**Background**
A builder of vacuum coaters and furnaces needs a high-throughput oil diffusion pump. It hangs upright under the chamber valve, runs continuously, and is backed by the plant's mechanical pump. About 150 are needed a year. The maker is a vacuum-vessel workshop. It handles tube up to 6 m long and brazes by hand torch.

**Goals**
- Air speed of at least 5,000 l/s at the inlet below 10⁻³ mbar.
- Throughput of at least 10 mbar·l/s with up to 0.6 mbar in the foreline.
- Base pressure of 10⁻⁷ mbar or lower.
- Pumping within 45 minutes of a cold start.
- Oil level readable during work, and oil changed with the pump in place.
- A failed heater replaced from below without opening the vacuum.
- Heating cut off if the water fails, and before the boiler passes 300 °C.

**Constraints**
- Inlet: 16-inch ASA, 596.9 mm outside, bore 457.2, 16 holes of 28.7 on 539.8.
- Foreline: 3-inch ASA, 190.5 mm outside, bore 90.9, four holes of 19.1 on 152.4. It faces up, with its axis 598 mm from the inlet's and its face 627 mm below the inlet face.
- One KF25 gauge port near the inlet.
- No taller than 1,350 mm. Plan no larger than 1,100 × 700 mm.
- No heavier than 200 kg without oil.
- The body bears 1 bar from outside with a buckling margin of 3.
- Supply: three-phase, 240 V between lines, 25 A fuses.
- Water: 6 l/min at 15 to 25 °C and up to 4 bar, leaving below 50 °C. Hoses have G1/4 or G3/8 male ends.
- No water joint may lie inside the vacuum.
- Hoses above may drip on the electrical connections.

# The design

## What the duty fixes

Speed comes from open area at the top. Air passes an opening at about 11.6 l/s per cm². The shell's bore is 448.8 mm, and the cold cap over the top jet covers a radius of 91, which leaves about 1,320 cm², or 15,300 l/s. The brief's 5,000 l/s therefore asks the top jet to catch one molecule in three.

Throughput comes from boiler power. Three 2,700 W heaters in delta draw 2,700 / 240 × √3 = 19.5 A a line, within the 25 A fuses. If all 8.1 kW reaches the water, 6 l/min warms by 8,100 / (0.1 × 4,186) = 19 K.

## Choices that shape the pump

| Question | Chosen | Alternative | Why the alternative loses |
|---|---|---|---|
| Fifth compression stage | Sideways ejector into the foreline arm | Fifth ring jet in the shell | Ring stages stand about 190 apart: 1,190 + 190 = 1,380 mm, over the limit |
| Wall cooling | Copper tube soldered outside | Water jacket round the shell | The shell would bear 5 bar, not 1, and its buckling margin would fall from 16 to 3.2. Water would also wet mild steel |
| Heating | Flat elements clamped under the floor | Elements in the oil | A change would mean draining and opening the vacuum |
| Water to the cold cap | One unbroken tube, sealed where it leaves | Couplings under the cap | They would be water joints in vacuum |

## Shell and boiler

The shell is 456.8 across with a 4 mm wall. For a plain cylinder about 1,062 long, the external-pressure formula gives collapse near 16 bar. A 3 mm wall would pass too, so buckling does not set the wall. A 6 mm wall would add 23 kg and use up the mass limit.

Mild steel suits the wall because it carries heat between the coil's turns. At a pitch of 50 and 7 kW/m², the wall midway is 7,000 × 0.025² / (2 × 50 × 0.004) = 11 K warmer. Stainless would be about 36 K warmer.

The boiler plate is 34 thick. Its M10 holes, with their tap drill, run 20.5 deep and leave 13.5 of solid steel, so no stud opens the vacuum. Silicone oil, 2.8 litres over 0.158 m², stands about 17 deep. That covers the notches in the jet's foot, and the oil seals the boiler from the pumping space.

## Four rings and a sideways jet

The stack is spun aluminium. Spacers 10 high set each ring nozzle, with a throat of 4.4 between the rounded lip and the skirt above it. The skirts aim the vapour down and outward. The ejector has a 34 throat and a 40 mouth, and a pin turns it to face the arm.

Returning oil flows inward across the floor and loses its light fractions. Only then does it pass the 1.5 gap under a central bell. A 90 mm tube takes the bell's vapour alone to the top jet, where clean oil matters most.

Aluminium grows more than the stainless tie rod: (23 − 17) × 10⁻⁶ × 960 × 205 = 1.2 mm. I allow 1.5 and put a spring under the rod's coupling, free at 29 and fitted at 18. A shoulder stops the stack after 3.5 if the foreline is vented. The spacers' pegs are 6 long, so they stay engaged.

## Splitting the water without a valve

Both sockets are tees, so two branches run in parallel. The shell branch is about 27 m with a bore of 12. The arm and riser branch is about 7 m with a bore of 8. Flow goes as √(bore⁵ / length), so the shell gets 1.4 times the other's share, close to 60%.

The cold cap is hosed ahead of the inlet socket. Air pushes its two legs inward with 2 × 127 mm² × 0.1 MPa = 25 N, which could tip the jet stack. Each seal nut therefore has a long nose, on which the water fitting stops after 0.5.

## Heat in, and two ways to stop it

Under each heater a 0.5 mm crush plate with 1.2 mm dimples yields as the nuts draw up the 10 mm clamp plate. This presses the whole sheath on the floor.

Two normally closed switches sit in series with the user's contactor coil. One opens at 85 °C, on a copper saddle under the shell coil's last turn. The other opens at 199 °C, on a copper strap from the boiler plate. I estimate that the strap brings 0.7 of the plate's rise, so its switch opens with the plate near 270 °C.

Both switches stand outside the terminal box, where hoses may drip on them, and a wet switch could give a shock or fail to cut the heating. Each therefore has a hood of 1 mm steel, which reaches 8 past the body over the lead ends. The boiler switch's hood is screwed to the box's bracket and passes 2 under the arm's coil. The water switch's hood is held by that switch's own screws, and no paint lies between it and the saddle, so that it is earthed. Water can also run along the sleeves, so heat-resisting silicone must seal the lead ends and the grommet in the terminal box's wall. That sealant isn't in the model yet.

## Materials and processes at 150 a year

| Pieces | Material | Process and what it asks |
|---|---|---|
| Shell, skirt | S235 | Laser, roll, weld the seam; shell ports milled after rolling |
| Boiler plate | S235 | Plasma-cut, turned, drilled; registers locate shell, skirt and jet |
| Flanges | 304 | Cut from plate, turned, drilled; a ledge seats each tube |
| Arm | DC01, 2 mm | Laser, rolled to a cone; saddles cut in the flat |
| Riser | S235 | Sawn tube, 90 × 2, milled port |
| Coils and link tubes | Copper | Bent at two diameters or more; shell coil in five lengths under 6 m |
| Jet base, stages, cap, bell | 3003-H14, 2 mm | Spun; every shape opens downward, inside corners of 4 |
| Ejector nozzle, spacers | 6061-T6 | Turned |
| Cold cap and its loop | Copper, nickel-plated | Spun; bent |
| Sight housing, plugs, water sockets | 304 | Turned, then milled or drilled |
| Heat shield, sight cover, baffle plates | 304 | Laser-cut flat |
| Crush plates | 304 | Punched and embossed |
| Clamp plates | S235 | Laser-cut |
| Terminal box | DC01, 1.5 mm | Laser and bend; the roof has an eave against drips |
| Switch hoods | DC01, 1 mm | Laser and one bend |
| Switch strap | Copper | Laser and bend |

Heaters, switches, O-rings, glass, terminal strip, glands, water fittings, the cold cap's hose and screws are bought.

## Building it so every weld can be reached

1. Weld the arm and sight pipes from inside, through the shell's open foot. Then close it with the boiler plate, and add skirt, strap and box.
2. Braze the shell's coil as one jacket on the bench. Slide the arm coil on, lower the jacket over the shell, then weld the inlet flange and ports.
3. Weld the riser to the arm through its open foot, then fit its floor. Leak-test, and soft-solder the coils last.
4. Fit heaters, crush plates and clamps from below, then the wiring and the switch hoods.
5. Fit the glass and drain plug. Lower the jet stage by stage and tighten the coupling to the rod's shoulder.
6. Tilt in the cold cap, seal its legs, screw in the foreline baffle, and fill.

## Verdicts and weak spots

| Target | Verdict |
|---|---|
| 5,000 l/s; 10 mbar·l/s at 0.6 mbar; 10⁻⁷ mbar | To be tested |
| Pumping within 45 min | To be tested; about 9 MJ of warming takes 19 min at 8.1 kW, before losses |
| Oil readable and changed in place | Met: sight glass, fill and drain plugs |
| Heater change from below | Met: all studs are blind |
| Cut-off on water failure and below 300 °C | To be tested; about 270 °C estimated |
| Flanges, their positions, KF25 port | Met: 598 and 627 |
| Height 1,350; plan 1,100 × 700 | Met: 1,191 with the loose seal ring; 992 × 620 |
| 200 kg | Met: about 180 kg from the volumes |
| Buckling margin 3 | Plain wall 16; to be tested at the 119 mm arm port |
| 25 A fuses | Met: 19.5 A |
| Water at 4 bar, out below 50 °C | Met: 1.6 MPa in the shell tube's wall; 44 °C |
| Hose ends | Met: G1/4 sockets, G3/8 on the cold cap |
| No water joint in vacuum | Met |
| Drips | Open: an eave and a foam seal keep falling drips out of the terminal box, and a steel hood covers the body and lead ends of each thermal switch, but silicone must be added at the grommet and lead ends to stop water that follows the sleeves |

I accept these trade-offs:
- There is no quench coil, so cooling before venting takes an estimated 48 minutes.
- About 0.1 litre of oil stays in the gutter round the floor when it is drained.
- The coil's turns part round the inlet socket and the arm, and the wall is warmer there.
- Each heater change uses a new crush plate.
- The cold cap needs its own short hose to the inlet socket. It ships loose with each pump, so the model leaves it out. It is 700 long, for mouths 460 apart, with a G1/4 male end for the socket. Its G3/8 male end is an elbow, as the plan leaves only 700 − 620 = 80 beyond the cold cap's fittings.

design.py (build123d, millimetres) builds the pieces and their assembly, and ends with product, the parts list, where each made piece names the folder of its shop programs. Its other words: bodies: what moves as one, the first standing still; joins: how the copies of a body hold; joints: a tree, each at 0 in the pose drawn; springs: their two ends; order: each copy with the way it comes from, and how far; show: about six seconds of the product at work; comes_out: pulls right out; yearly: how many are made in a year; spec: the ratings, loads, sizes and flows of such a product; turn: leaves its place by turning; harnesses: wires and cables with their ends, holds and runs, cut to length; fills: oil, gas, sand, potting or vacuum in a vessel, not drawn. Part 1 of 2:

FILE: design.py
"""Water-cooled oil diffusion pump, 16-inch ASA inlet: four ring jets and an ejector, 8.1 kW."""
from itertools import pairwise, repeat
from math import acos, asin, atan, ceil, cos, degrees, radians, sin, sqrt, tan

from build123d import *


UP = (Align.CENTER, Align.CENTER, Align.MIN)
DOWN = (Align.CENTER, Align.CENTER, Align.MAX)
PITCH = {3: 0.5, 4: 0.7, 5: 0.8, 6: 1, 10: 1.5}
FINE = 1.5  # pitch of plugs, feedthroughs and glands


def polar(radius, angle, z=0):
    return Vector(radius * cos(radians(angle)), radius * sin(radians(angle)), z)


# Flanges with the outsides, bores and bolt holes of 16-inch and 3-inch ASA; the seal groove by its inside diameter, width and depth
HEIGHT, FORE_X, FORE_Z = 1190, -598, 563
INLET = dict(d=596.9, bore=457.2, t=25.4, circle=539.8, holes=16, hole=28.7, groove=474.7, width=9.4, depth=4.6)
FORELINE = dict(d=190.5, bore=90.9, t=16, circle=152.4, holes=4, hole=19.1, groove=98, width=4.7, depth=2.7)
INLET_RING, INLET_CORD, CORD = 475, 6, 3.53
LEDGE_T, SEAT_PLAY, SEAT_LEAD = 2, 0.3, 1  # each flange sits on its tube's end by a ledge

# Body
SHELL_R, SHELL_T, SHELL_Z, SHELL_SUNK = INLET["bore"] / 2 - 0.2, 4, 108, 20
SHELL_H = HEIGHT - SHELL_SUNK - SHELL_Z
SKIRT_R, SKIRT_T, SKIRT_H = 236, 3, 88
PLATE_Z, PLATE_T, PLATE_BEVEL = 86, 34, 7
FLOOR_Z = PLATE_Z + PLATE_T
GUTTER_Z = FLOOR_Z - 6  # round the floor, for the jet's foot
WELL_D, WELL_DEPTH, WELL_ANGLE, WELL_Z = 4, 12, 302, 92  # thermocouple well, its depth
ARM_Z, ARM_T, ARM_ROOT_R, ARM_TIP_R = 251, 2, 61.5, 30.5
ARM_HOLE, RISER_HOLE = 119, 55
RISER_R, RISER_T, RISER_Z, RISER_SUNK = 45, 2, 204, 10
RISER_H = FORE_Z - RISER_SUNK - RISER_Z
RISER_FLOOR_R, RISER_FLOOR_T = RISER_R - RISER_T - 0.2, 20  # its top is level with the arm, so that it drains
ARM_TAPER = (ARM_ROOT_R - ARM_TIP_R) / (-SHELL_R - FORE_X - RISER_R)
ARM_SADDLES = [(0, SHELL_R + 0.1), (FORE_X, RISER_R + 0.1)]
PAD_D, PAD_L, PAD_X, PAD_Z = 64, 15, -235, 1113
KF_BORE, KF_RECESS, KF_DEPTH, KF_CIRCLE, KF_TAP = 24, 26.2, 2.5, 48, 9  # KF25 wall port
BLANK_T, BLANK_RING, BLANK_HOLE, BLANK_BORE, BLANK_SUNK = 8, 26.6, 5.5, 9, 5

# Cooling. Tubes as (outside, wall, bend radius); the narrow bore of the short branch, round arm and riser, sends 60% of the water round the shell
MAIN = MAIN_D, MAIN_T, MAIN_R = 15, 1.5, 36
BRANCH = BRANCH_D, BRANCH_T, BRANCH_R = 12, 2, 24
GRIP, SOLDER_GAP, BRAZE_PLAY, SLEEVE_T = 19.5, 0.15, 0.2, 1.4
SLEEVE_L, SMALL_SLEEVE_L = 18, 14
SOCKET_D, SOCKET_L, STEM_D, STEM_L, TEE_AT, TEE_GAP = 38, 92, 26, 45, 27, 6
PORT_D, PORT_PITCH, PORT_L, SOCKET_BORE, SOCKET_DEPTH = 13.16, 1.337, 14, 11.8, 72
TAG_AT, TAG_TAP = 55, 7
INLET_Z, OUTLET_Z = 963, 436
INLET_X, OUTLET_X = -SHELL_R - TEE_AT, FORE_X + RISER_R + TEE_AT
COIL_R, RISER_COIL_R = SHELL_R + MAIN_D / 2 + SOLDER_GAP, RISER_R + BRANCH_D / 2 + SOLDER_GAP
COIL_TOP, COIL_START, COIL_END = 1056, 180 + degrees(acos(COIL_R / -INLET_X)), 130
RISER_COIL_END = 360 - degrees(acos(RISER_COIL_R / (RISER_R + TEE_AT)))
# The shell's coil is five lengths of 6 m or less. Their ends stand off the wall at the back, where the torch gets all round a sleeve
JOINT_ANGLE, JOINT_SPAN, JOINT_LEG, UPPER_Z, UPPER_DROP = 155, 25, 32, 872, 142
JOINT_R = (COIL_R - JOINT_LEG * sin(radians(JOINT_SPAN))) / cos(radians(JOINT_SPAN))
JOINT_ZS = [*(UPPER_Z - i * UPPER_DROP for i in range(3)), 444]
LEAVES, LANDS = JOINT_ANGLE - JOINT_SPAN, JOINT_ANGLE + JOINT_SPAN
# The lay of a coil as (turn, degrees, place along its axis); the shell's low turns lift to clear the arm
TOP_LAY = [(0, COIL_START, COIL_TOP), (1, 0, 1052), (3, 0, 978), (3, 180, 916), (4, LEAVES, UPPER_Z)]
UPPER_LAY = [(0, LANDS, 0), (3, LEAVES, -UPPER_DROP)]
LOWER_LAY = [(10, LANDS, JOINT_ZS[2]), (10, 200, 583), (14, LEAVES, JOINT_ZS[3])]
BOTTOM_LAY = [(14, LANDS, JOINT_ZS[3]), (15, 0, 424), (15, 200, 419), (15, 270, 394), (16, 0, 382), (16, 160, 402), (16, 200, 402), (16, 270, 360),
              (17, 0, 340), (17, 160, 385), (17, 200, 385), (17, 270, 327), (18, 0, 290), (18, COIL_END, 245)]
ARM_LAY = [(0, 0, -231), *[(n, 180, x) for n, x in enumerate((-239, -257, -287, -334, -381, -428, -467, -502))], (8, 90, -520)]
ON_ARM = Plane((0, 0, ARM_Z), x_dir=(0, -1, 0), z_dir=(1, 0, 0))


def arm_radius(x):
    return ARM_ROOT_R + (x + SHELL_R) * ARM_TAPER


def arm_coil_radius(x):
    return arm_radius(x) + BRANCH_D / 2 + SOLDER_GAP + 0.1


TOP_JOINT = polar(COIL_R, COIL_START, COIL_TOP) + polar(38, COIL_START - 90)
DOWN_JOINT = Vector(INLET_X, 0, 421)
TAIL_BEND = polar(COIL_R, *BOTTOM_LAY[-1][1:]) + polar(100, COIL_END + 90)
TAIL_JOINT, RETURN_Y = TAIL_BEND - (JOINT_LEG, 0), 87
RISER_JOINT = Vector(FORE_X + 38, RISER_COIL_R, ARM_Z - arm_coil_radius(ARM_LAY[-1][2]))
# One pitch between each two knees, where a hand would spread the turns
RISER_LAY = [(0, 90, RISER_JOINT.Z), (0, 245, 225), (0, 338, 212), (2, 0, 290), (8, 60, 410), (9, 60, 464), (10, RISER_COIL_END, 504)]

# Jet stack. Spun pieces are given along the middle of their wall
JET_T, JET_FILLET, JET_LIP, SKIRT_OUT, SKIRT_DROP = 2, 5, 24, 14, 32
JETS = [(187, 448), (157, 640), (121, 830), (47, 1068)]  # radius and height of each chimney's lip
JET_CONES = {1: 30, 2: 50, 3: 90}  # height of the cone above each skirt
FOOT_R, FOOT_H, FLARE_H, NOTCHES = 214, 30, 70, {a: 12 if a else 18 for a in range(0, 360, 45)}  # only the wide notch takes the pin
FLOOR_R, FLOOR_LEAD = FOOT_R - JET_T / 2 - 1, 9  # the floor's tapered edge leads the foot to the middle
SPACER_D, SPACER_H, PEG_D, PEG_L, PEG_HOLE, SPACER_IN = 10, 10, 5, 6, 5.5, 13  # the pegs are longer than the stack can lift
JET_GAP = SPACER_H + JET_T
CENTRE_D, CENTRE_Z, CENTRE_H = 90, 175, 785
BELL_R, BELL_Z, OIL_GAP = 95, 180, 1.5  # the bell covers a ninth of the heat, for a top jet with an eleventh of the nozzles' area
SPLASH_R, SPLASH_Z, SPLASH_ARM = 150, 200, 25
NOZZLE_D, NOZZLE_L, NOZZLE_THROAT, NOZZLE_LAND, NOZZLE_MOUTH, NOZZLE_X = 44, 36, 34, 6, 40, -182
ROD_AF, ROD_IN, ROD_NECK, PLATE_TAP = 13, 13, 7.7, 16
PIN_D, PIN_L, PIN_IN, PIN_X = 8, 16, 10, 216.5
COUPLING_AF, COUPLING_H, COUPLING_D, COUPLING_L, COUPLING_TAP, M5_TAP = 27, 25, 16, 25, 16, 10
BOSS_D, BOSS_H, BOSS_WASHER_T = 10, JET_T + 0.6, 1.2  # the cold cap rocks on this boss as the hot rod lifts it by 3
SPRING_D, SPRING_WIRE, SPRING_COILS, SPRING_FREE, SPRING_L = 25, 2, 3, 29, 18  # solid at 12; it yields as the hot stack outgrows the rod by 1.5
STOP_D, STOP_GAP = 20, 3.5  # the coupling's shoulder stops the stack if the foreline is vented
CAP_Z = JETS[-1][1] + JET_GAP
COLD_Z = CAP_Z + JET_T + COUPLING_H
ROD_L = CAP_Z + JET_T / 2 - COUPLING_L - FLOOR_Z

# Cold cap loop, its feedthroughs and fittings
LOOP_D, LOOP_T, LEG_X, LEG_Y, LEG_CHAMFER = 12.7, 1.5, 30, 300, 0.5
FITTING_AF, FITTING_L, FITTING_IN, FITTING_PORT, FITTING_TAP = 22, 44, 23, 16.66, 12  # G3/8
FEED_Y, FEED_Z, FEED_ROOM = 219, COLD_Z + (JET_T + LOOP_D + 0.1) / 2, 23
FEED_D, FEED_L, FEED_BORE, FEED_DEPTH, FEED_WEB, FEED_HOLE, FEED_THREAD = 30, 23, 21, 10, 2, 15, 11
FOLLOWER_D, FOLLOWER_T, FOLLOWER_NOSE, FOLLOWER_BORE, FEED_RING, FEED_CORD = 27, 4, 3, 13.2, 12.1, 5.3
NUT_AF, NUT_L, NUT_DEPTH, NUT_TAP = 36, 17, 13, 10.5
NUT_NOSE_D, NUT_NOSE_L = 18, 26.5  # ends 0.5 short of the water fitting

# Foreline baffle
BAFFLE_D, BAFFLE_T, BAFFLE_CHORD, BAFFLE_ROD, BAFFLE_ROD_L = 82, 1.5, 12, 8, 320
TOMMY_D, TOMMY_Z = 3, BAFFLE_ROD_L - 6
SPIGOT_D, SPIGOT_L, SPIGOT_NECK, SPIGOT_TAP = 6, 10, 4.6, 12
BAFFLE_ZS = [320 + 45 * i for i in range(5)]

# Sight glass; places are measured out from the pump's axis
SIGHT_ANGLE, SIGHT_Z, SHIELD_AT, HOUSING_AT = 315, 145, 282, 305
SIGHT = Plane((0, 0, SIGHT_Z), x_dir=polar(1, SIGHT_ANGLE + 90), z_dir=polar(1, SIGHT_ANGLE))
SHIELD_W, SHIELD_UP, SHIELD_DOWN, SHIELD_CORNER, SHIELD_T = 188, 151, 67, 28, 3
HOUSING_D, HOUSING_L, COVER_T, COVER_CIRCLE, COVER_TAP, SLOT_W, SLOT_H = 112, 43, 8, 94, 12, 24, 62
PIPE_D, PIPE_T, PIPE_IN, PIPE_HOLE, PIPE_PORT = 19, 1.5, 3, 19.2, 15
PIPE_YS = (FLOOR_Z + PIPE_D / 2 - PIPE_T - SIGHT_Z, 25)  # the lower bore is level with the floor
PIPE_L = HOUSING_AT + PIPE_IN - SHELL_R + SHELL_T
CAVITY_D, HOUSING_BACK, GLASS_D, GLASS_T, GASKET_T, GASKET_ROOM, RECESS_D = 66, 6, 80, 6, 2, 1.6, 80.8
SEAT_Z = HOUSING_L - GLASS_T - GASKET_ROOM
GLASS_RING, PLUG_RING, GROOVE_W, GROOVE_DEPTH = 69.4, 23.4, 4.7, 2.7
PLUG_D, PLUG_L, PLUG_AT, PLUG_FLAT, PLUG_SEAT = 22, 20, 19, 53, 32.4
NECK_D, NECK_L = 23.8, 2.4  # the plug carries its O-ring, a little stretched
COLLAR_D, COLLAR_T, PLUG_AF, PLUG_HEAD = 35, 4, 30, 13
RELIEF_D, RELIEF_L = 19.7, 3
OIL_MARKS = (-8, 8)  # full when cold; full when hot, as the boiler's pressure lifts the oil outside the jet

# Heaters; each fills a third of the floor
SECTORS = (180, 300, 60)
HEATER_W, HEATER_RADII, HEATER_MARGIN = 10, [204 - 26 * i for i in range(6)], 24
POST_DROP, TERMINAL_L, LUG_T, M5_NUT, CONICAL_T = 29, 14, 1, 4.7, 1.2
HEATER_SPANS = [60 - degrees(asin(HEATER_MARGIN / r)) for r in HEATER_RADII]
HEATER_ENDS = [polar(HEATER_RADII[0], -HEATER_SPANS[0]), polar(HEATER_RADII[-1], -HEATER_SPANS[-1])]
STUDS = [polar(165, -32), polar(165, 32), polar(87, 0), polar(191, 0)]  # the first two carry the cover posts
STUD_L, STUD_IN, STUD_HOLE, END_HOLE, WASHER_T, M10_NUT = 55, 12, 12, 16, 2, 8.4
SECTOR_R, SECTOR_IN, SECTOR_GAP = 220, 30, 3
CRUSH_T, DIMPLE_L, DIMPLE_W, DIMPLE_H, CLAMP_T, PAD_T = 0.5, 64, 3, 1.2, 10, 10
DIMPLES = [(100, -18), (100, 18), (178, -42), (178, -18), (178, 18), (178, 42)]
HEATER_Z = PLATE_Z - HEATER_W
CRUSH_Z = HEATER_Z - DIMPLE_H - CRUSH_T
CLAMP_Z = CRUSH_Z - CLAMP_T
NUT_Z = CLAMP_Z - WASHER_T - M10_NUT
POST_D, POST_L, POST_FLANGE, POST_FLANGE_T, POST_TAP, BOTTOM_T = 20, 39, 32, 3, 13.5, 1.5
BOTTOM_Z = NUT_Z - POST_L - BOTTOM_T
ALL_STUDS = [p.rotate(Axis.Z, a) for a in SECTORS for p in STUDS]
POSTS = [p.rotate(Axis.Z, a) for a in SECTORS for p in STUDS[:2]]
CLIP_W, CLIP_T, CLIP_REACH, CLIP_BORE, SMALL_CLIP_BORE, THIN_NUT = 19, 1.6, 30, 12, 10, 5
BUSH_D, BUSH_T, BUSH_IN, BUSH_BORE = 26, 3, 10, 17

# Terminal box, from its inner end; its side as (x, z)
BOX_X, BOX_L, BOX_W, BOX_T = -318, 196, 100, 1.5
BOX_SIDE = [(0, 17), (0, 164), (-BOX_L, 182), (-BOX_L, 67)]
BOX_SCREWS = [(-21, 33), (-162, 70), (-162, 93), (-162, 139)]
BOX_SLOPE = degrees(atan((BOX_SIDE[2][1] - BOX_SIDE[1][1]) / BOX_L))
EAVE_L, EAVE_W, SEAL_W, SEAL_T, SEAL_ROOM = 8, 92, 8, 3, 2.2  # the roof sheds drips past the inner wall, over a foam seal
ROOF_LIP = 12  # laps over the back
BRACKET_Z = BOX_SIDE[1][1] - BOX_T - SEAL_ROOM
CHASSIS = [(-BOX_T / 2, BRACKET_Z), (-BOX_T / 2, 18.5), (-150, 56.5), (-150, 175)]
CHASSIS_W = BOX_W - 2 * BOX_T
CHASSIS_LIPS = [(CHASSIS[0][0], 28, 27, BRACKET_Z), (CHASSIS[-1][0], 20, 64, 170)]  # wall, length, from and to height
GLAND_X = BOX_X + CHASSIS[-1][0] - BOX_T / 2
GLANDS = {"Supply": (25, 11, -14, 142), "Control": (12, 6, 24, 80)}  # thread, cable, y, z
EARTH_Y, EARTH_Z, M6_NUT, LOCK_T, BOX_LOCK_T = -20, 90, 5.2, 0.7, 0.4
STRIP_Z, STRIP_H, STRIP_T, STRIP_PITCH, STRIP_SCREW_Y, STRIP_FOOT = 100, 24, 20, 13, 38, 5
GROMMET_HOLE, WALL_GROMMET, TOP_GROMMET = 9, (20, 140), (30, 20)
BRACKET_W, BRACKET_DEEP, BRACKET_SHALLOW = 90, 35, 25
BRACKET_L = -BOX_X - sqrt(SHELL_R**2 - (BRACKET_W / 2 - BOX_T / 2) ** 2)
CONDUIT_D, CONDUIT_T, CONDUIT_L, CONDUIT_Y, CONDUIT_Z, CONDUIT_HOLE, CONDUIT_IN = 25, 1.5, 95, 30, 48, 25.8, 5
CONDUIT_ANGLE = degrees(asin(CONDUIT_Y / (SKIRT_R - SKIRT_T / 2)))
STRAP_W, STRAP_T, STRAP_Y, STRAP_FOOT, STRAP_TOP = 14, 3, -18, 94, 161
STRAP = [(-224, STRAP_FOOT), (-260, STRAP_FOOT), (-260, STRAP_TOP - STRAP_T / 2), (-231, STRAP_TOP - STRAP_T / 2)]
STRAP_SLOT = (STRAP_W + 4, STRAP_T + BRAZE_PLAY, STRAP_T / 2)  # in the boiler plate's rim: length, width, corner
SWITCH_L, SWITCH_W, SWITCH_H, SWITCH_HOLES, SWITCH_TAP, SWITCH_X, M3_CLEAR = 36, 20, 12, (-3, 11), 7, -248, 3.4
SADDLE_T, SADDLE_OUT, SADDLE_ANGLE = 5, 24, 120
HOOD_T, HOOD_GAP, HOOD_LEADS, HOOD_END = 1, 1.5, 8, 0.5  # a hood reaches past its switch over the leads, and a little at the other end
HOOD_L, HOOD_Z, HOOD_BACK = HOOD_END + SWITCH_L + HOOD_LEADS, STRAP_TOP + SWITCH_H + 2, 5  # the boiler hood clears the arm's coil by 2
HOOD_SCREWS, HOOD_SCREW_Z, HOOD_FOOT_Z = (-18, 10), BRACKET_Z - 12, BRACKET_Z - 18


# ---- Shared features

def ring(d, bore, length):
    with BuildPart() as piece:
        Cylinder(d / 2, length, align=UP)
        Hole(bore / 2)
    return piece.part


def disc(d, length, align=UP):
    with BuildPart() as piece:
        Cylinder(d / 2, length, align=align)
    return piece.part


def tapped_hole(d, depth):
    Hole(d / 2, depth)
    Hole((d - PITCH[d]) / 2, depth + 3 * PITCH[d])


def drilled_hole(d, depth, point):
    Hole(d / 2, depth)
    with Locations((0, 0, -depth)):
        Cone(0, d / 2, d / 2 / tan(radians(point / 2)), align=DOWN, mode=Mode.SUBTRACT)


def hexagon(across_flats):
    RegularPolygon(across_flats / 2, 6, major_radius=False)


def folded(middle, t, radius=None):
    """The section of a sheet along its middle line; bends have one thickness inside unless said."""
    with BuildSketch() as section:
        with BuildLine():
            FilletPolyline(middle, radius=radius or 1.5 * t)
        trace(line_width=t)
    return section.sketch


def channel(width, depth, t):
    """The middle line of a channel that hangs from y = 0."""
    half = (width - t) / 2
    return [(-half, -depth), (-half, -t / 2), (half, -t / 2), (half, -depth)]


# ---- Body

def flange(tube_r, wall, sunk, d, bore, t, circle, holes, hole, groove, width, depth):
    with BuildPart() as piece:
        Cylinder(d / 2, t, align=DOWN)
        chamfer(piece.edges().filter_by(GeomType.CIRCLE), 1)
        CounterBoreHole(tube_r - wall, bore / 2, sunk - LEDGE_T)
        with Locations(-Plane.XY.offset(-t)):
            CounterSinkHole(tube_r + SEAT_PLAY, tube_r + SEAT_PLAY + SEAT_LEAD, t - sunk, 90)
        with BuildSketch():
            Circle(groove / 2 + width)
            Circle(groove / 2, mode=Mode.SUBTRACT)
        extrude(amount=-depth, mode=Mode.SUBTRACT)
        with PolarLocations(circle / 2, holes, 180 / holes):
            Hole(hole / 2)
    return piece.part


def make_inlet_flange():
    return flange(SHELL_R, SHELL_T, SHELL_SUNK, **INLET)


def make_foreline_flange():
    return flange(RISER_R, RISER_T, RISER_SUNK, **FORELINE)


SHELL_PORTS = [  # diameter, a point of the port's axis, the way out
    (ARM_HOLE, (0, 0, ARM_Z - SHELL_Z), (-1, 0, 0)),
    (PAD_D + 0.2, (0, 0, PAD_Z - SHELL_Z), (-1, 0, 0)),
    *[(FEED_D + 0.2, (x, 0, FEED_Z - SHELL_Z), (0, 1, 0)) for x in (-LEG_X, LEG_X)],
    *[(PIPE_HOLE, (0, 0, SIGHT_Z + y - SHELL_Z), SIGHT.z_dir) for y in PIPE_YS]]


def make_shell():
    with BuildPart() as shell:
        add(ring(2 * SHELL_R, 2 * (SHELL_R - SHELL_T), SHELL_H))
        for d, at, way in SHELL_PORTS:
            with BuildSketch(Plane(at, z_dir=way)):
                Circle(d / 2)
            extrude(amount=SKIRT_R, mode=Mode.SUBTRACT)
    return shell.part


SKIRT_FIT, SHELL_FIT = SKIRT_R - SKIRT_T - 0.2, SHELL_R - SHELL_T - 0.2
PLATE_RIM = [(r, z - PLATE_Z) for r, z in (
    (SKIRT_FIT, PLATE_Z), (SKIRT_FIT, SKIRT_H), (SKIRT_R, SKIRT_H),  # register for the skirt
    (SKIRT_R, SHELL_Z - PLATE_BEVEL), (SHELL_FIT + 1.2, SHELL_Z),  # the bevel runs in under the shell's edge, as the groove of its weld
    (SHELL_FIT, SHELL_Z), (SHELL_FIT, GUTTER_Z - 1), (SHELL_FIT - 1, GUTTER_Z),  # register for the shell
    (FLOOR_R, GUTTER_Z), (FLOOR_R, GUTTER_Z + 2), (FLOOR_R - FLOOR_LEAD, FLOOR_Z))]  # register for the jet


def make_boiler_plate():
    with BuildPart() as plate:
        with BuildSketch(Plane.XZ):
            Polygon((0, 0), *PLATE_RIM, (0, PLATE_T), align=None)
        revolve()
        with Locations(*ALL_STUDS, (0, 0, PLATE_T)):
            tapped_hole(10, PLATE_TAP)
        with Locations((PIN_X, 0, GUTTER_Z - PLATE_Z)):
            Hole(PIN_D / 2, PIN_IN)
        with BuildSketch(Plane.YZ.offset(STRAP[0][0])), Locations((STRAP_Y, STRAP_FOOT - PLATE_Z)):
            RectangleRounded(*STRAP_SLOT)
        extrude(amount=-SKIRT_R, mode=Mode.SUBTRACT)
        with Locations(Plane(polar(SKIRT_R, WELL_ANGLE, WELL_Z - PLATE_Z), z_dir=polar(1, WELL_ANGLE))):
            Hole(WELL_D / 2, WELL_DEPTH)
    return plate.part


def make_skirt():
    with BuildPart() as skirt:
        add(ring(2 * SKIRT_R, 2 * (SKIRT_R - SKIRT_T), SKIRT_H))
        for side in (-1, 1):
            with BuildSketch(Plane((0, 0, CONDUIT_Z), z_dir=polar(1, 180 + side * CONDUIT_ANGLE))):
                Circle(CONDUIT_HOLE / 2)
            extrude(amount=SKIRT_R + 1, mode=Mode.SUBTRACT)
    return skirt.part


def make_arm():
    """A cone of sheet, saddled on the shell and on the riser; its edges are square to the wall."""
    with BuildPart() as room:
        with BuildSketch():
            Polygon((0, 0), *[(x, arm_radius(x) - ARM_T) for x in (0, FORE_X)], (FORE_X, 0), align=None)
        revolve(axis=Axis.X)
        for x, radius in ARM_SADDLES:
            with Locations((x, 0)):
                Hole(radius)
    with BuildPart() as arm:
        thicken(room.faces().filter_by(GeomType.CONE)[0], ARM_T)
    return arm.part


def make_riser():
    with BuildPart() as riser:
        add(ring(2 * RISER_R, 2 * (RISER_R - RISER_T), RISER_H))
        with BuildSketch(Plane.YZ), Locations((0, ARM_Z - RISER_Z)):
            Circle(RISER_HOLE / 2)
        extrude(amount=RISER_R + 1, mode=Mode.SUBTRACT)
    return riser.part


def make_riser_floor():
    with BuildPart() as floor:
        Cylinder(RISER_FLOOR_R, RISER_FLOOR_T, align=UP)
        with Locations((0, 0, RISER_FLOOR_T)):
            tapped_hole(SPIGOT_D, SPIGOT_TAP)
    return floor.part


def make_gauge_pad():
    """KF25 port for a gauge under a bulkhead clamp."""
    with BuildPart() as pad:
        Cylinder(PAD_D / 2, PAD_L, align=DOWN)
        CounterBoreHole(KF_BORE / 2, KF_RECESS / 2, KF_DEPTH)
        with PolarLocations(KF_CIRCLE / 2, 6):
            tapped_hole(5, KF_TAP)
    return pad.part


def make_gauge_blank():
    """Shuts the port while no gauge is fitted."""
    with BuildPart() as blank:
        Cylinder(PAD_D / 2, BLANK_T, align=UP)
        add(ring(BLANK_RING + 2 * GROOVE_W, BLANK_RING, GROOVE_DEPTH), mode=Mode.SUBTRACT)
        with Locations((0, 0, BLANK_T)), PolarLocations(KF_CIRCLE / 2, 6):
            CounterBoreHole(BLANK_HOLE / 2, BLANK_BORE / 2, BLANK_SUNK)
    return blank.part


# ---- Cooling

def wraps_of(lay, radii):
    """Stretches of one radius and pitch, each as [radius, from degrees, from place, to degrees, to place, centre]."""
    return [[r, 360 * n + a, z0, 360 * m + b, z1, Vector()] for r, ((n, a, z0), (m, b, z1)) in zip(radii, pairwise(lay))]


def on_cone(a0, x0, a1, x1):
    """A turn as two tangent wraps (half a turn as one), a little off centre, which follow the arm's taper within 0.2."""
    count = 2 * ceil((a1 - a0) / 180)
    places = [(a0 + (a1 - a0) * i / count, x0 + (x1 - x0) * i / count) for i in range(count + 1)]
    points = [polar(arm_coil_radius(x), a) for a, x in places]
    arcs = [ThreePointArc(points[:3])]
    arcs += [TangentArc(points[2], end, tangent=arcs[0] % 1) for end in points[4:]]

    def angle(way, near):
        return near - degrees(asin(way.dot(polar(1, near))))
    return [[arc.radius, angle(arc % 0, a), xa, angle(arc % 1, b), xb, arc.arc_center] for arc, ((a, xa), (b, xb)) in zip(arcs, pairwise(places[::2]))]


ARM_TURNS, RISER_WRAPS = wraps_of(ARM_LAY, [arm_coil_radius(x) for *_, x in ARM_LAY]), wraps_of(RISER_LAY, repeat(RISER_COIL_R))
# Between small turns, a knee with two straights for the bender's clamp; the arm's bridge its seam at the back
for _a, _b in [*pairwise(ARM_TURNS), *pairwise(RISER_WRAPS[1:])]:
    _half = degrees(atan(GRIP / (_b[0] - BRANCH_R)))
    _a[3] -= _half
    _b[1] += _half
ARM_WRAPS = [wrap for turn in ARM_TURNS for wrap in on_cone(*turn[1:5])]


def before(wrap, length):
    return wrap[5] + polar(*wrap[:3]) - polar(length, wrap[1] + 90)


def beyond(wrap, length):
    return wrap[5] + polar(wrap[0], *wrap[3:5]) + polar(length, wrap[3] + 90)


def shell_coil(lay, lead=None, tail=None):
    """Unless they are given, its ends stand off to a joint."""
    first, last = (polar(JOINT_R, JOINT_ANGLE, z) for *_, z in (lay[0], lay[-1]))
    leg = polar(JOINT_LEG, JOINT_ANGLE + 90)
    return MAIN, lead or [first, first + leg], wraps_of(lay, repeat(COIL_R)), tail or [last - leg, last]


# A coil about its own z: its tube, the corners of its lead, its wraps, the corners of its tail
TOP_COIL, UPPER_COIL = shell_coil(TOP_LAY, lead=[TOP_JOINT]), shell_coil(UPPER_LAY)
LOWER_COIL, BOTTOM_COIL = shell_coil(LOWER_LAY), shell_coil(BOTTOM_LAY, tail=[TAIL_BEND, TAIL_JOINT])
ARM_COIL = (BRANCH, [*[ON_ARM.to_local_coords(p) for p in (DOWN_JOINT, (INLET_X, 0, 370))], before(ARM_WRAPS[0], 49)], ARM_WRAPS,
            [beyond(ARM_WRAPS[-1], RISER_JOINT.Y), ON_ARM.to_local_coords(RISER_JOINT)])
RISER_COIL = (BRANCH, [RISER_JOINT - (FORE_X, 0)], RISER_WRAPS, [(RISER_R + TEE_AT, 0, z) for z in (RISER_LAY[-1][2], OUTLET_Z + TEE_GAP)])
INLET_ELBOW = [(INLET_X, 0, INLET_Z + TEE_GAP), (INLET_X, 0, COIL_TOP), TOP_JOINT]
RETURN_TUBE = [TAIL_JOINT, TAIL_JOINT - (40, 0), (OUTLET_X, RETURN_Y, TAIL_JOINT.Z), (OUTLET_X, 0, 390), (OUTLET_X, 0, OUTLET_Z - TEE_GAP)]
DOWN_L = INLET_Z - TEE_GAP - DOWN_JOINT.Z


def bent(corners, radius):
    return Wire((FilletPolyline(corners, radius=radius) if len(corners) > 2 else Line(corners)).edges())


def two_arcs(p, s, q, t):
    """Two tangent arcs that leave p along s and reach q along t."""
    chord = q - p
    along = chord.dot(s + t)
    reach = chord.dot(chord) / (along + sqrt(along**2 + 2 * (1 - s.dot(t)) * chord.dot(chord)))
    a, b = p + s * reach, q - t * reach
    return [TangentArc(p, (a + b) / 2, tangent=s), TangentArc((a + b) / 2, q, tangent=b - a)]


def coil_runs(lead, wraps, tail, short=0):
    """The straights and bends before, between and after the wraps, as corners; they stop so much short of each wrap."""
    starts, ends = [before(wrap, short) for wrap in wraps], [beyond(wrap, short) for wrap in wraps]
    knees = [[p, p + polar((q - p).dot(polar(1, b[1])) / sin(radians(b[1] - a[3])), a[3] + 90), q] if b[1] > a[3] else []
             for (a, b), p, q in zip(pairwise(wraps), ends, starts[1:])]
    return [lead and [*lead, starts[0]], *knees, tail and [ends[-1], *tail]]


def wrap_path(radius, a0, z0, a1, z1, centre, late, early):
    """A helix in arcs, begun so much late and ended so much early."""
    slope, steps = (z1 - z0) / (a1 - a0), ceil(max((a1 - a0) / 120, abs(z1 - z0) / 16))
    first, last = a0 + degrees(late / radius), a1 - degrees(early / radius)
    angles = [first + (last - first) * i / steps for i in range(steps + 1)]
    stations = [(centre + polar(radius, a, z0 + slope * (a - a0)), polar(radians(radius), a + 90, slope).normalized()) for a in angles]
    return Wire([arc for a, b in pairwise(stations) for arc in two_arcs(*a, *b)])


def coil_path(radius, lead, wraps, tail, ease=1.5):
    """The centre line of a coil, eased where its pitch changes."""
    runs = coil_runs(lead, wraps, tail, ease)
    parts = [bent(runs[0], radius)] if lead else []
    for wrap, run in zip(wraps, runs[1:]):
        parts.append(wrap_path(*wrap, ease if parts else 0, ease if tail or wrap != wraps[-1] else 0))
        parts += [bent(run, radius)] if run else []
    eases = [arc for a, b in pairwise(parts) for arc in two_arcs(a @ 1, a % 1, b @ 0, b % 0)]
    return Wire([edge for part in parts for edge in part.edges()] + eases)


def water_tube(path, d, wall):
    with BuildPart() as tube:
        with BuildSketch(Plane(path @ 0, z_dir=path % 0)):
            Circle(d / 2)
            Circle(d / 2 - wall, mode=Mode.SUBTRACT)
        sweep(path=path)
    return tube.part


def coil(tube, lead, wraps, tail):
    d, wall, radius = tube
    return water_tube(coil_path(radius, lead, wraps, tail), d, wall)


def make_top_coil():
    return coil(*TOP_COIL)


def make_upper_coil():
    return coil(*UPPER_COIL)


def make_lower_coil():
    return coil(*LOWER_COIL)


def make_bottom_coil():
    return coil(*BOTTOM_COIL)


def make_arm_coil():
    return coil(*ARM_COIL)


def make_riser_coil():
    return coil(*RISER_COIL)


def make_inlet_elbow():
    return water_tube(bent(INLET_ELBOW, MAIN_R), MAIN_D, MAIN_T)


def make_return_tube():
    return water_tube(bent(RETURN_TUBE, MAIN_R), MAIN_D, MAIN_T)


def make_down_tube():
    return ring(BRANCH_D, BRANCH_D - 2 * BRANCH_T, DOWN_L)


def make_sleeve(tube=MAIN_D, length=SLEEVE_L):
    return ring(tube + BRAZE_PLAY + 2 * SLEEVE_T, tube + BRAZE_PLAY, length)


def make_small_sleeve():
    return make_sleeve(BRANCH_D, SMALL_SLEEVE_L)


def make_outlet_socket():
    """A tee with a G1/4 mouth; its stem is blind."""
    with BuildPart() as socket:
        with BuildSketch(Plane.XY.offset(STEM_L)):
            Circle(SOCKET_D / 2)
        extrude(amount=SOCKET_L - STEM_L)
        chamfer(socket.edges().filter_by(GeomType.CIRCLE), 1)
        Cylinder(STEM_D / 2, STEM_L, align=UP)
        with Locations((0, 0, SOCKET_L)):
            Hole(PORT_D / 2, PORT_L)
            drilled_hole(SOCKET_BORE, SOCKET_DEPTH, 140)
        with Locations(Plane((STEM_D / 2, 0, TEE_AT), z_dir=(1, 0, 0))):
            Hole((BRANCH_D + BRAZE_PLAY) / 2)
            drilled_hole(MAIN_D + BRAZE_PLAY, STEM_D / 2 - TEE_GAP, 118)
    return socket.part


def make_inlet_socket():
    """The same, tapped for a screw on which the user can hang a tag."""
    with BuildPart() as socket:
        add(make_outlet_socket())
        with Locations(Plane((SOCKET_D / 2, 0, TAG_AT), z_dir=(1, 0, 0))):
            tapped_hole(4, TAG_TAP)
    return socket.part


# ---- Jet stack

def skirt_line(radius, z):
    return [(radius, z), (radius + SKIRT_OUT, z - SKIRT_DROP)]


def stage_line(n):
    """Lip, chimney, cone, the shoulder that stands on the spacers, and the nozzle's skirt."""
    (below, below_z), (radius, z) = JETS[n - 1], JETS[n]
    shoulder = below_z + JET_GAP - z
    return [(radius - JET_LIP, 0), (radius, 0), (radius, shoulder + JET_CONES[n]), (below - JET_LIP, shoulder), *skirt_line(below, shoulder)]


BASE_R, BASE_H = JETS[0][0], JETS[0][1] - GUTTER_Z
BASE_LINE = [(BASE_R - JET_LIP, 0), (BASE_R, 0), (BASE_R, FLARE_H - BASE_H), (FOOT_R, FOOT_H - BASE_H), (FOOT_R, -BASE_H)]
CAP_LINE = [(COUPLING_D / 2 + 0.5, 0), *skirt_line(JETS[-1][0], 0)]
COLD_LINE = [(BOSS_D / 2 + 1, 0), (62, 0), (90, -65)]
BELL_LINE = [(CENTRE_D / 2 + 0.15, 0), (62, 0), (BELL_R, -30), (BELL_R, FLOOR_Z + OIL_GAP - BELL_Z)]


def spacer_places(n, z=0):
    """The three spacers on lip n."""
    return [polar(JETS[n][0] - SPACER_IN, a, z) for a in (0, 120, 240)]


def stage_pegs(n):
    return spacer_places(n) + spacer_places(n - 1, stage_line(n)[-2][1])


def spun(middle, pegs=()):
    with BuildPart() as piece:
        with BuildSketch(Plane.XZ):
            add(folded(middle, JET_T, JET_FILLET))
        revolve()
        for at in pegs:
            with Locations(at):
                Hole(PEG_HOLE / 2, JET_T)
    return piece.part


def make_jet_base():
    with BuildPart() as base:
        add(spun(BASE_LINE, spacer_places(0)))
        for angle, d in NOTCHES.items():
            with BuildSketch(Plane((0, 0, -BASE_H), z_dir=polar(1, angle)).offset(BASE_R)):
                Circle(d / 2)
        extrude(amount=SHELL_R - BASE_R, mode=Mode.SUBTRACT)
        with BuildSketch(Plane.YZ), Locations((0, ARM_Z - JETS[0][1])):
            Circle(NOZZLE_D / 2 + 0.1)
        extrude(amount=-FOOT_R, mode=Mode.SUBTRACT)
    return base.part


def make_lower_stage():
    return spun(stage_line(1), stage_pegs(1))


def make_middle_stage():
    return spun(stage_line(2), stage_pegs(2))


def make_upper_stage():
    return spun(stage_line(3), stage_pegs(3))


def make_jet_cap():
    return spun(CAP_LINE, spacer_places(3))


def make_cold_cap():
    return spun(COLD_LINE)


def make_jet_spacer():
    with BuildPart() as spacer:
        Cylinder(SPACER_D / 2, SPACER_H)
        Cylinder(PEG_D / 2, SPACER_H + 2 * PEG_L)
    return spacer.part


def make_centre_bell():
    """Walls off the middle of the boiler. Oil gets in under its rim only after the outer part has boiled off its light fractions."""
    return spun(BELL_LINE)


def make_centre_tube():
    """Takes the bell's vapour, and no other, to the top jet."""
    return ring(CENTRE_D, CENTRE_D - 2 * JET_T, CENTRE_H)


def make_splash_baffle():
    with BuildPart() as baffle:
        with BuildSketch():
            Circle(SPLASH_R)
            with PolarLocations(SPLASH_R, 3):
                Rectangle(SPLASH_R, SPLASH_ARM)
            Circle(BASE_R - JET_T / 2 - 0.2, mode=Mode.INTERSECT)
            Circle(CENTRE_D / 2 + 0.15, mode=Mode.SUBTRACT)
        extrude(amount=JET_T)
    return baffle.part


def make_ejector_nozzle():
    with BuildPart() as nozzle:
        add(ring(NOZZLE_D, NOZZLE_THROAT, NOZZLE_L))
        with Locations((0, 0, NOZZLE_LAND)):
            Cone(NOZZLE_THROAT / 2, NOZZLE_MOUTH / 2, NOZZLE_L - NOZZLE_LAND, align=UP, mode=Mode.SUBTRACT)
    return nozzle.part


def spigot(d, neck, length):
    """A threaded end with its relief, down from z = 0."""
    with BuildPart() as end:
        Cylinder(neck / 2, RELIEF_L, align=DOWN)
        with Locations((0, 0, -RELIEF_L)):
            Cylinder(d / 2, length - RELIEF_L, align=DOWN)
        chamfer(end.edges().sort_by(Axis.Z)[0], PITCH[d] / 2)
    return end.part


def make_tie_rod():
    """Tightened from its top. One shoulder seats on the floor, and the other sets the coupling, and so the spring's length."""
    with BuildPart() as rod:
        with BuildSketch():
            hexagon(ROD_AF)
        extrude(amount=ROD_L)
        with Locations(Plane.XY, -Plane.XY.offset(ROD_L)):
            add(spigot(10, ROD_NECK, ROD_IN))
    return rod.part


def make_jet_coupling():
    """The tie rod's nut, and the seat of the cold cap; drilled through, so that it traps no air."""
    with BuildPart() as coupling:
        with BuildSketch(Plane.XY.offset(SPRING_L)):
            hexagon(COUPLING_AF)
        extrude(amount=COUPLING_H - SPRING_L)
        with Locations((0, 0, SPRING_L)):
            Cylinder(STOP_D / 2, SPRING_L - STOP_GAP, align=DOWN)
            Cylinder(COUPLING_D / 2, SPRING_L + COUPLING_L, align=DOWN)
        Cylinder(BOSS_D / 2, COUPLING_H + BOSS_H, align=UP)
        Hole((5 - PITCH[5]) / 2)
        with Locations((0, 0, -COUPLING_L)):
            tapped_hole(10, COUPLING_TAP)
        with Locations((0, 0, COUPLING_H + BOSS_H)):
            tapped_hole(5, M5_TAP)
    return coupling.part


def make_jet_spring():
    return ring(SPRING_D, SPRING_D - 2 * SPRING_WIRE, SPRING_L)


def cold_loop_path():
    with BuildLine() as path:
        leg = Line((-LEG_X, LEG_Y), (-LEG_X, 0))
        loop = JernArc(leg @ 1, leg % 1, LEG_X, 180)
        Line(loop @ 1, (LEG_X, LEG_Y))
    return path.wire()


def make_cold_loop():
    with BuildPart() as loop:
        add(water_tube(cold_loop_path(), LOOP_D, LOOP_T))
        chamfer(loop.edges().group_by(Axis.Y)[-1].group_by(SortBy.RADIUS)[-1], LEG_CHAMFER)
    return loop.part


def make_feedthrough():
    """Hollow on both sides of a thin web, so that the loop's leg can tilt in it."""
    with BuildPart() as body:
        add(ring(FEED_D, FEED_HOLE, FEED_L))
        Hole(FEED_ROOM / 2, FEED_L - FEED_DEPTH - FEED_WEB)
        with Locations((0, 0, FEED_L)):
            Hole(FEED_BORE / 2, FEED_DEPTH)
    return body.part


def make_follower():
    with BuildPart() as follower:
        Cylinder(FOLLOWER_D / 2, FOLLOWER_T, align=UP)
        Cylinder(FEED_BORE / 2 - 0.1, FOLLOWER_NOSE, align=DOWN)
        Hole(FOLLOWER_BORE / 2)
    return follower.part


def make_feedthrough_nut():
    """The water fitting stops on its nose, so that neither the vacuum nor a hose pushes the cold cap against the jet stack."""
    with BuildPart() as nut:
        with BuildSketch():
            hexagon(NUT_AF)
        extrude(amount=NUT_L)
        Cylinder(NUT_NOSE_D / 2, NUT_L + NUT_NOSE_L, align=UP)
        Hole(FEED_HOLE / 2)
        Hole((FEED_D - FINE) / 2, NUT_DEPTH)
        Hole(FEED_D / 2, NUT_TAP)
    return nut.part


def make_baffle_plate():
    with BuildPart() as plate:
        with BuildSketch():
            Circle(BAFFLE_D / 2)
            split(bisect_by=Plane.YZ.offset(-BAFFLE_CHORD))
            Circle(BAFFLE_ROD / 2 + 0.1, mode=Mode.SUBTRACT)
        extrude(amount=BAFFLE_T)
    return plate.part


def make_baffle_rod():
    """Screwed into the riser's floor by a pin through its top, as the rush of air in roughing would lift the baffle."""
    with BuildPart() as rod:
        Cylinder(BAFFLE_ROD / 2, BAFFLE_ROD_L, align=UP)
        add(spigot(SPIGOT_D, SPIGOT_NECK, SPIGOT_L))
        with Locations(Plane.YZ.shift_origin((0, 0, TOMMY_Z))):
            Hole(TOMMY_D / 2)
    return rod.part


# ---- Sight glass

def make_sight_housing():
    with BuildPart() as housing:
        with BuildSketch():
            Circle(HOUSING_D / 2)
            Rectangle(2 * HOUSING_D, 2 * PLUG_FLAT, mode=Mode.INTERSECT)
        extrude(amount=HOUSING_L)
        with Locations((0, 0, HOUSING_L)):
            CounterBoreHole(CAVITY_D / 2, RECESS_D / 2, HOUSING_L - SEAT_Z, HOUSING_L - HOUSING_BACK)
            with PolarLocations(COVER_CIRCLE / 2, 6):
                tapped_hole(6, COVER_TAP)
        with BuildSketch(Plane.XY.offset(SEAT_Z)):
            Circle(GLASS_RING / 2 + GROOVE_W)
            Circle(GLASS_RING / 2, mode=Mode.SUBTRACT)
        extrude(amount=-GROOVE_DEPTH, mode=Mode.SUBTRACT)
        with Locations([(0, y) for y in PIPE_YS]):
            Hole(PIPE_HOLE / 2, PIPE_IN)
            Hole(PIPE_PORT / 2, HOUSING_BACK + 1)
        with Locations(*[Plane((0, s * PLUG_FLAT, PLUG_AT), z_dir=(0, s, 0)) for s in (-1, 1)]):
            CounterBoreHole(PLUG_D / 2, PLUG_SEAT / 2, GROOVE_DEPTH, PLUG_FLAT / 2)
    return housing.part


def make_sight_pipe():
    """The lower one brings the oil, the upper one evens the pressure."""
    return ring(PIPE_D, PIPE_D - 2 * PIPE_T, PIPE_L)


TICKS = [((SLOT_W / 2 + 2, y), (SLOT_W / 2 + 12, y)) for y in OIL_MARKS]


def make_sight_cover():
    with BuildPart() as cover:
        with BuildSketch():
            Circle(HOUSING_D / 2)
            RectangleRounded(SLOT_W, SLOT_H, 4, mode=Mode.SUBTRACT)
            with PolarLocations(COVER_CIRCLE / 2, 6):
                Circle(3.5, mode=Mode.SUBTRACT)
        extrude(amount=COVER_T)
        with BuildSketch(Plane.XY.offset(COVER_T)):
            for (x0, y), (x1, _) in TICKS:
                with Locations(((x0 + x1) / 2, y)):
                    Rectangle(x1 - x0, 0.3)
        extrude(amount=-0.3, mode=Mode.SUBTRACT)
    return cover.part


def make_heat_shield():
    with BuildPart() as shield:
        with BuildSketch() as outline:
            with Locations((0, (SHIELD_UP - SHIELD_DOWN) / 2)):
                Rectangle(SHIELD_W, SHIELD_UP + SHIELD_DOWN)
            chamfer(outline.vertices().group_by(Axis.Y)[0], SHIELD_CORNER)
            fillet(outline.vertices(), 2)
            with Locations([(0, y) for y in PIPE_YS]):
                Circle(PIPE_HOLE / 2 + 0.1, mode=Mode.SUBTRACT)
        extrude(amount=SHIELD_T)
    return shield.part


def make_plug():
    with BuildPart() as plug:
        with BuildSketch():
            hexagon(PLUG_AF)
        extrude(amount=PLUG_HEAD)
        Cylinder(COLLAR_D / 2, COLLAR_T, align=UP)
        Cylinder(NECK_D / 2, NECK_L, align=DOWN)
        Cylinder(RELIEF_D / 2, PLUG_L / 2, align=DOWN)
        with Locations((0, 0, -PLUG_L)):
            Cylinder(PLUG_D / 2, PLUG_L - NECK_L - RELIEF_L, align=UP)
        chamfer(plug.edges().sort_by(Axis.Z)[0], 1)
    return plug.part


# ---- Heating

def make_heater():
    """A flattened tubular element, folded to and fro, with an M5 terminal at each end."""
    turns = [span * (1 if i % 2 else -1) for i, span in enumerate(HEATER_SPANS + HEATER_SPANS[-1:])]
    with BuildPart() as heater:
        with BuildSketch():
            with BuildLine():
                arcs = [ThreePointArc(polar(r, a), (r, 0), polar(r, b)) for r, (a, b) in zip(HEATER_RADII, pairwise(turns))]
                for a, b in pairwise(arcs):
                    TangentArc(a @ 1, b @ 0, tangent=a % 1)
            trace(line_width=HEATER_W)
        extrude(amount=HEATER_W)
        with Locations(HEATER_ENDS), Locations((0, 0, -POST_DROP)):
            Cylinder(HEATER_W / 2 + 1, POST_DROP + HEATER_W, align=UP)
            Cylinder(2.5, TERMINAL_L, align=DOWN)
    return heater.part


SECTOR_APEX = SECTOR_GAP / sin(radians(60))


def sector(t, stud_hole):
    with BuildPart() as plate:
        with BuildSketch():
            Circle(SECTOR_R)
            for side in (-30, 30):
                split(bisect_by=Plane((SECTOR_APEX, 0, 0), z_dir=polar(1, side)))
            split(bisect_by=Plane.YZ.offset(SECTOR_IN))
        extrude(amount=t)
        with Locations(STUDS):
            Hole(stud_hole / 2)
        with Locations(HEATER_ENDS):
            Hole(END_HOLE / 2)
    return plate.part


def make_crush_plate():
    """Its dimples yield until the whole sheath lies on the boiler plate."""
    with BuildPart() as plate:
        add(sector(CRUSH_T, STUD_HOLE))
        for z, mode in ((CRUSH_T, Mode.ADD), (0, Mode.SUBTRACT)):
            with BuildSketch(Plane.XY.offset(z)), Locations([Rot(Z=a) * Pos(r, 0) for r, a in DIMPLES]):
                RectangleRounded(DIMPLE_L + 2 * DIMPLE_H, DIMPLE_W + 2 * DIMPLE_H, 1 + DIMPLE_H)
            extrude(amount=DIMPLE_H, taper=45, mode=mode)
    return plate.part


def make_clamp_plate():
    return sector(CLAMP_T, STUD_HOLE)


def make_cover_post():
    """Screws on a stud below its nut; the flange carries the insulation."""
    with BuildPart() as post:
        Cylinder(POST_D / 2, POST_L, align=DOWN)
        Cylinder(POST_FLANGE / 2, POST_FLANGE_T, align=DOWN)
        tapped_hole(10, POST_TAP)
        with Locations((0, 0, -POST_L)):
            tapped_hole(5, M5_TAP)
    return post.part


def make_bottom_cover():
    with BuildPart() as cover:
        Cylinder(SKIRT_R - SKIRT_T - 2, BOTTOM_T, align=UP)
        with Locations(POSTS):
            Hole(3.25)
    return cover.part


# ---- Terminal box

PILOT, CLEAR = 2.3, 3.6  # holes for the 2.9 tapping screws
INNER_HOLES = [(CONDUIT_D + 0.4, s * CONDUIT_Y, CONDUIT_Z) for s in (-1, 1)] + [(4.5, s * STRIP_SCREW_Y, STRIP_Z) for s in (-1, 1)] + [(GROMMET_HOLE, *WALL_GROMMET)]
OUTER_HOLES = [(d + 0.4, y, z) for d, _, y, z in GLANDS.values()] + [(6.4, EARTH_Y, EARTH_Z)]


def make_box_chassis():
    with BuildPart() as chassis:
        with BuildSketch(Plane.XZ):
            add(folded(CHASSIS, BOX_T))
        extrude(amount=CHASSIS_W / 2 - 2 * BOX_T, both=True)
        for (x, length, low, high), holes in zip(CHASSIS_LIPS, (INNER_HOLES, OUTER_HOLES)):
            with BuildSketch(Plane((x + BOX_T / 2, 0, low), x_dir=(0, -1, 0))):
                add(folded(channel(CHASSIS_W, length, BOX_T), BOX_T))
            extrude(amount=high - low, dir=(0, 0, 1))
            for d, y, z in holes:
                with Locations(Plane((x, y, z), z_dir=(1, 0, 0))):
                    Hole(d / 2, BOX_T)
        with Locations(Plane.XZ), Locations(BOX_SCREWS):
            Hole(PILOT / 2)
    return chassis.part


BOX_TOP = Plane(Pos(Z=BOX_SIDE[1][1]) * Rot(Y=BOX_SLOPE))
ROOF = [*channel(BOX_W, BOX_L, BOX_T)[:2], *[((BOX_W + BOX_T) / 2 + 0.3, z) for z in (-BOX_T / 2, -ROOF_LIP)]]


def box_side(top):
    """The side of the box with its screw holes, its top edge raised by so much."""
    with BuildSketch() as side:
        Polygon(BOX_SIDE[0], *[(x, z + top) for x, z in BOX_SIDE[1:3]], BOX_SIDE[3], align=None)
        with Locations(BOX_SCREWS):
            Circle(CLEAR / 2, mode=Mode.SUBTRACT)
    return side.sketch


def make_box_cover():
    """Front and roof, with a lip at the back and an eave at the low end."""
    with BuildPart() as cover:
        with BuildSketch(Plane(BOX_TOP.location * Plane.YZ.location)):
            add(folded(ROOF, BOX_T))
        extrude(amount=2 * BOX_L, both=True)
        with BuildSketch(Plane.XZ):
            add(box_side(BOX_T))
        extrude(amount=BOX_W, both=True, mode=Mode.INTERSECT)
        with Locations(BOX_TOP):
            Box(2 * EAVE_L, EAVE_W, BOX_T, align=DOWN)
    return cover.part


def make_box_back():
    with BuildPart() as back:
        extrude(box_side(-2 * BOX_T), amount=BOX_T)
    return back.part


STRAP_NOTCH = SWITCH_X - SWITCH_L / 2 - 2 - BOX_X


def make_box_bracket():
    with BuildPart() as bracket:
        with BuildSketch(Plane.YZ):
            add(folded(channel(BRACKET_W, BRACKET_DEEP, BOX_T), BOX_T))
        extrude(amount=BRACKET_L, dir=(1, 0, 0))
        split(bisect_by=Plane((0, 0, -BRACKET_DEEP), z_dir=(BRACKET_SHALLOW - BRACKET_DEEP, 0, BRACKET_L)))
        with Locations((-BOX_X, 0)):
            Hole(SHELL_R)
        with Locations(Plane.XZ.offset(BRACKET_W / 2)), Locations([(SWITCH_X + x - BOX_X, HOOD_SCREW_Z - BRACKET_Z) for x in HOOD_SCREWS]):
            Hole(PILOT / 2, BOX_T)
        with Locations(TOP_GROMMET):
            Hole(GROMMET_HOLE / 2)
        with BuildSketch(), Locations((STRAP_NOTCH, STRAP_Y)):
            RectangleRounded(BRACKET_L, SWITCH_W + 4, 2, align=(Align.MIN, Align.CENTER))
        extrude(amount=-BOX_T, mode=Mode.SUBTRACT)
    return bracket.part


def make_conduit():
    return ring(CONDUIT_D, CONDUIT_D - 2 * CONDUIT_T, CONDUIT_L)

def make_switch_strap():
    """Brings 0.7 of the boiler plate's rise to its switch: 175 C at work, and 199 C with the plate at about 270."""
    with BuildPart() as strap:
        with BuildSketch(Plane.XZ):
            add(folded(STRAP, STRAP_T))
        extrude(amount=STRAP_W / 2, both=True)
        with Locations([(SWITCH_X + x, 0, STRAP_TOP) for x in SWITCH_HOLES]):
            Hole(M3_CLEAR / 2, STRAP_T)
    return strap.part


def make_switch_saddle():
    """Soldered to the shell and under the coil's last turn: it follows the water while that flows, and the wall when there is none."""
    with BuildPart() as saddle:
        with BuildSketch():
            with Locations((0, -SWITCH_W / 2)):
                RectangleRounded(SWITCH_L, SADDLE_OUT + SWITCH_W, 2, align=(Align.CENTER, Align.MIN))
            with Locations((0, SADDLE_OUT + SHELL_R)):
                Circle(SHELL_R + 0.1, mode=Mode.SUBTRACT)
        extrude(amount=-SADDLE_T)
        with Locations([(x, 0) for x in SWITCH_HOLES]):
            Hole(M3_CLEAR / 2)
    return saddle.part


def hood(start, near, far, drop):
    """A roof with its underside at z = 0, from a leg whose inner face is at y = near."""
    with BuildPart() as piece:
        with BuildSketch(Plane.YZ.offset(start)):
            add(folded([(near - HOOD_T / 2, -drop), (near - HOOD_T / 2, HOOD_T / 2), (far, HOOD_T / 2)], HOOD_T))
        extrude(amount=HOOD_L, dir=(1, 0, 0))
    return piece.part


def make_boiler_hood():
    """Keeps drips off the boiler's switch; screwed to the side of the box's bracket."""
    with BuildPart() as piece:
        add(hood(-SWITCH_L / 2 - HOOD_LEADS, -BRACKET_W / 2, HOOD_BACK, HOOD_Z - HOOD_FOOT_Z))
        with Locations(Plane.XZ.offset(BRACKET_W / 2 + HOOD_T)), Locations([(x, HOOD_SCREW_Z - HOOD_Z) for x in HOOD_SCREWS]):
            Hole(CLEAR / 2, HOOD_T)
    return piece.part


def make_water_hood():
    """Keeps drips off the water's switch; lies on the saddle, with no paint between so that it is earthed, under the heads of the switch's screws."""
    with BuildPart() as piece:
        add(hood(-SWITCH_L / 2 - HOOD_END, -SWITCH_W / 2 - HOOD_GAP, SWITCH_W / 2, SADDLE_T + SWITCH_H))
        with Locations([(x, 0) for x in SWITCH_HOLES]):
            Hole(M3_CLEAR / 2)
    return piece.part


# ---- Bought parts

def make_thermal_switch():
    with BuildPart() as switch:
        Box(SWITCH_L, SWITCH_W, SWITCH_H, align=UP)
        fillet(switch.edges().filter_by(Axis.Z), 2)
        with Locations([(x, 0) for x in SWITCH_HOLES]):
            Hole(1.5, SWITCH_TAP)
    return switch.part


def make_terminal_strip():
    with BuildPart() as strip:
        Box(STRIP_H, 5 * STRIP_PITCH, STRIP_T, align=UP)
        Box(STRIP_H, 2 * STRIP_SCREW_Y + 10, STRIP_FOOT, align=UP)
        with GridLocations(0, 2 * STRIP_SCREW_Y, 1, 2):
            Hole(2.25)
        with Locations((0, 0, STRIP_T)), GridLocations(STRIP_H / 2, STRIP_PITCH, 2, 5):
            Hole(3, 4)
    return strip.part
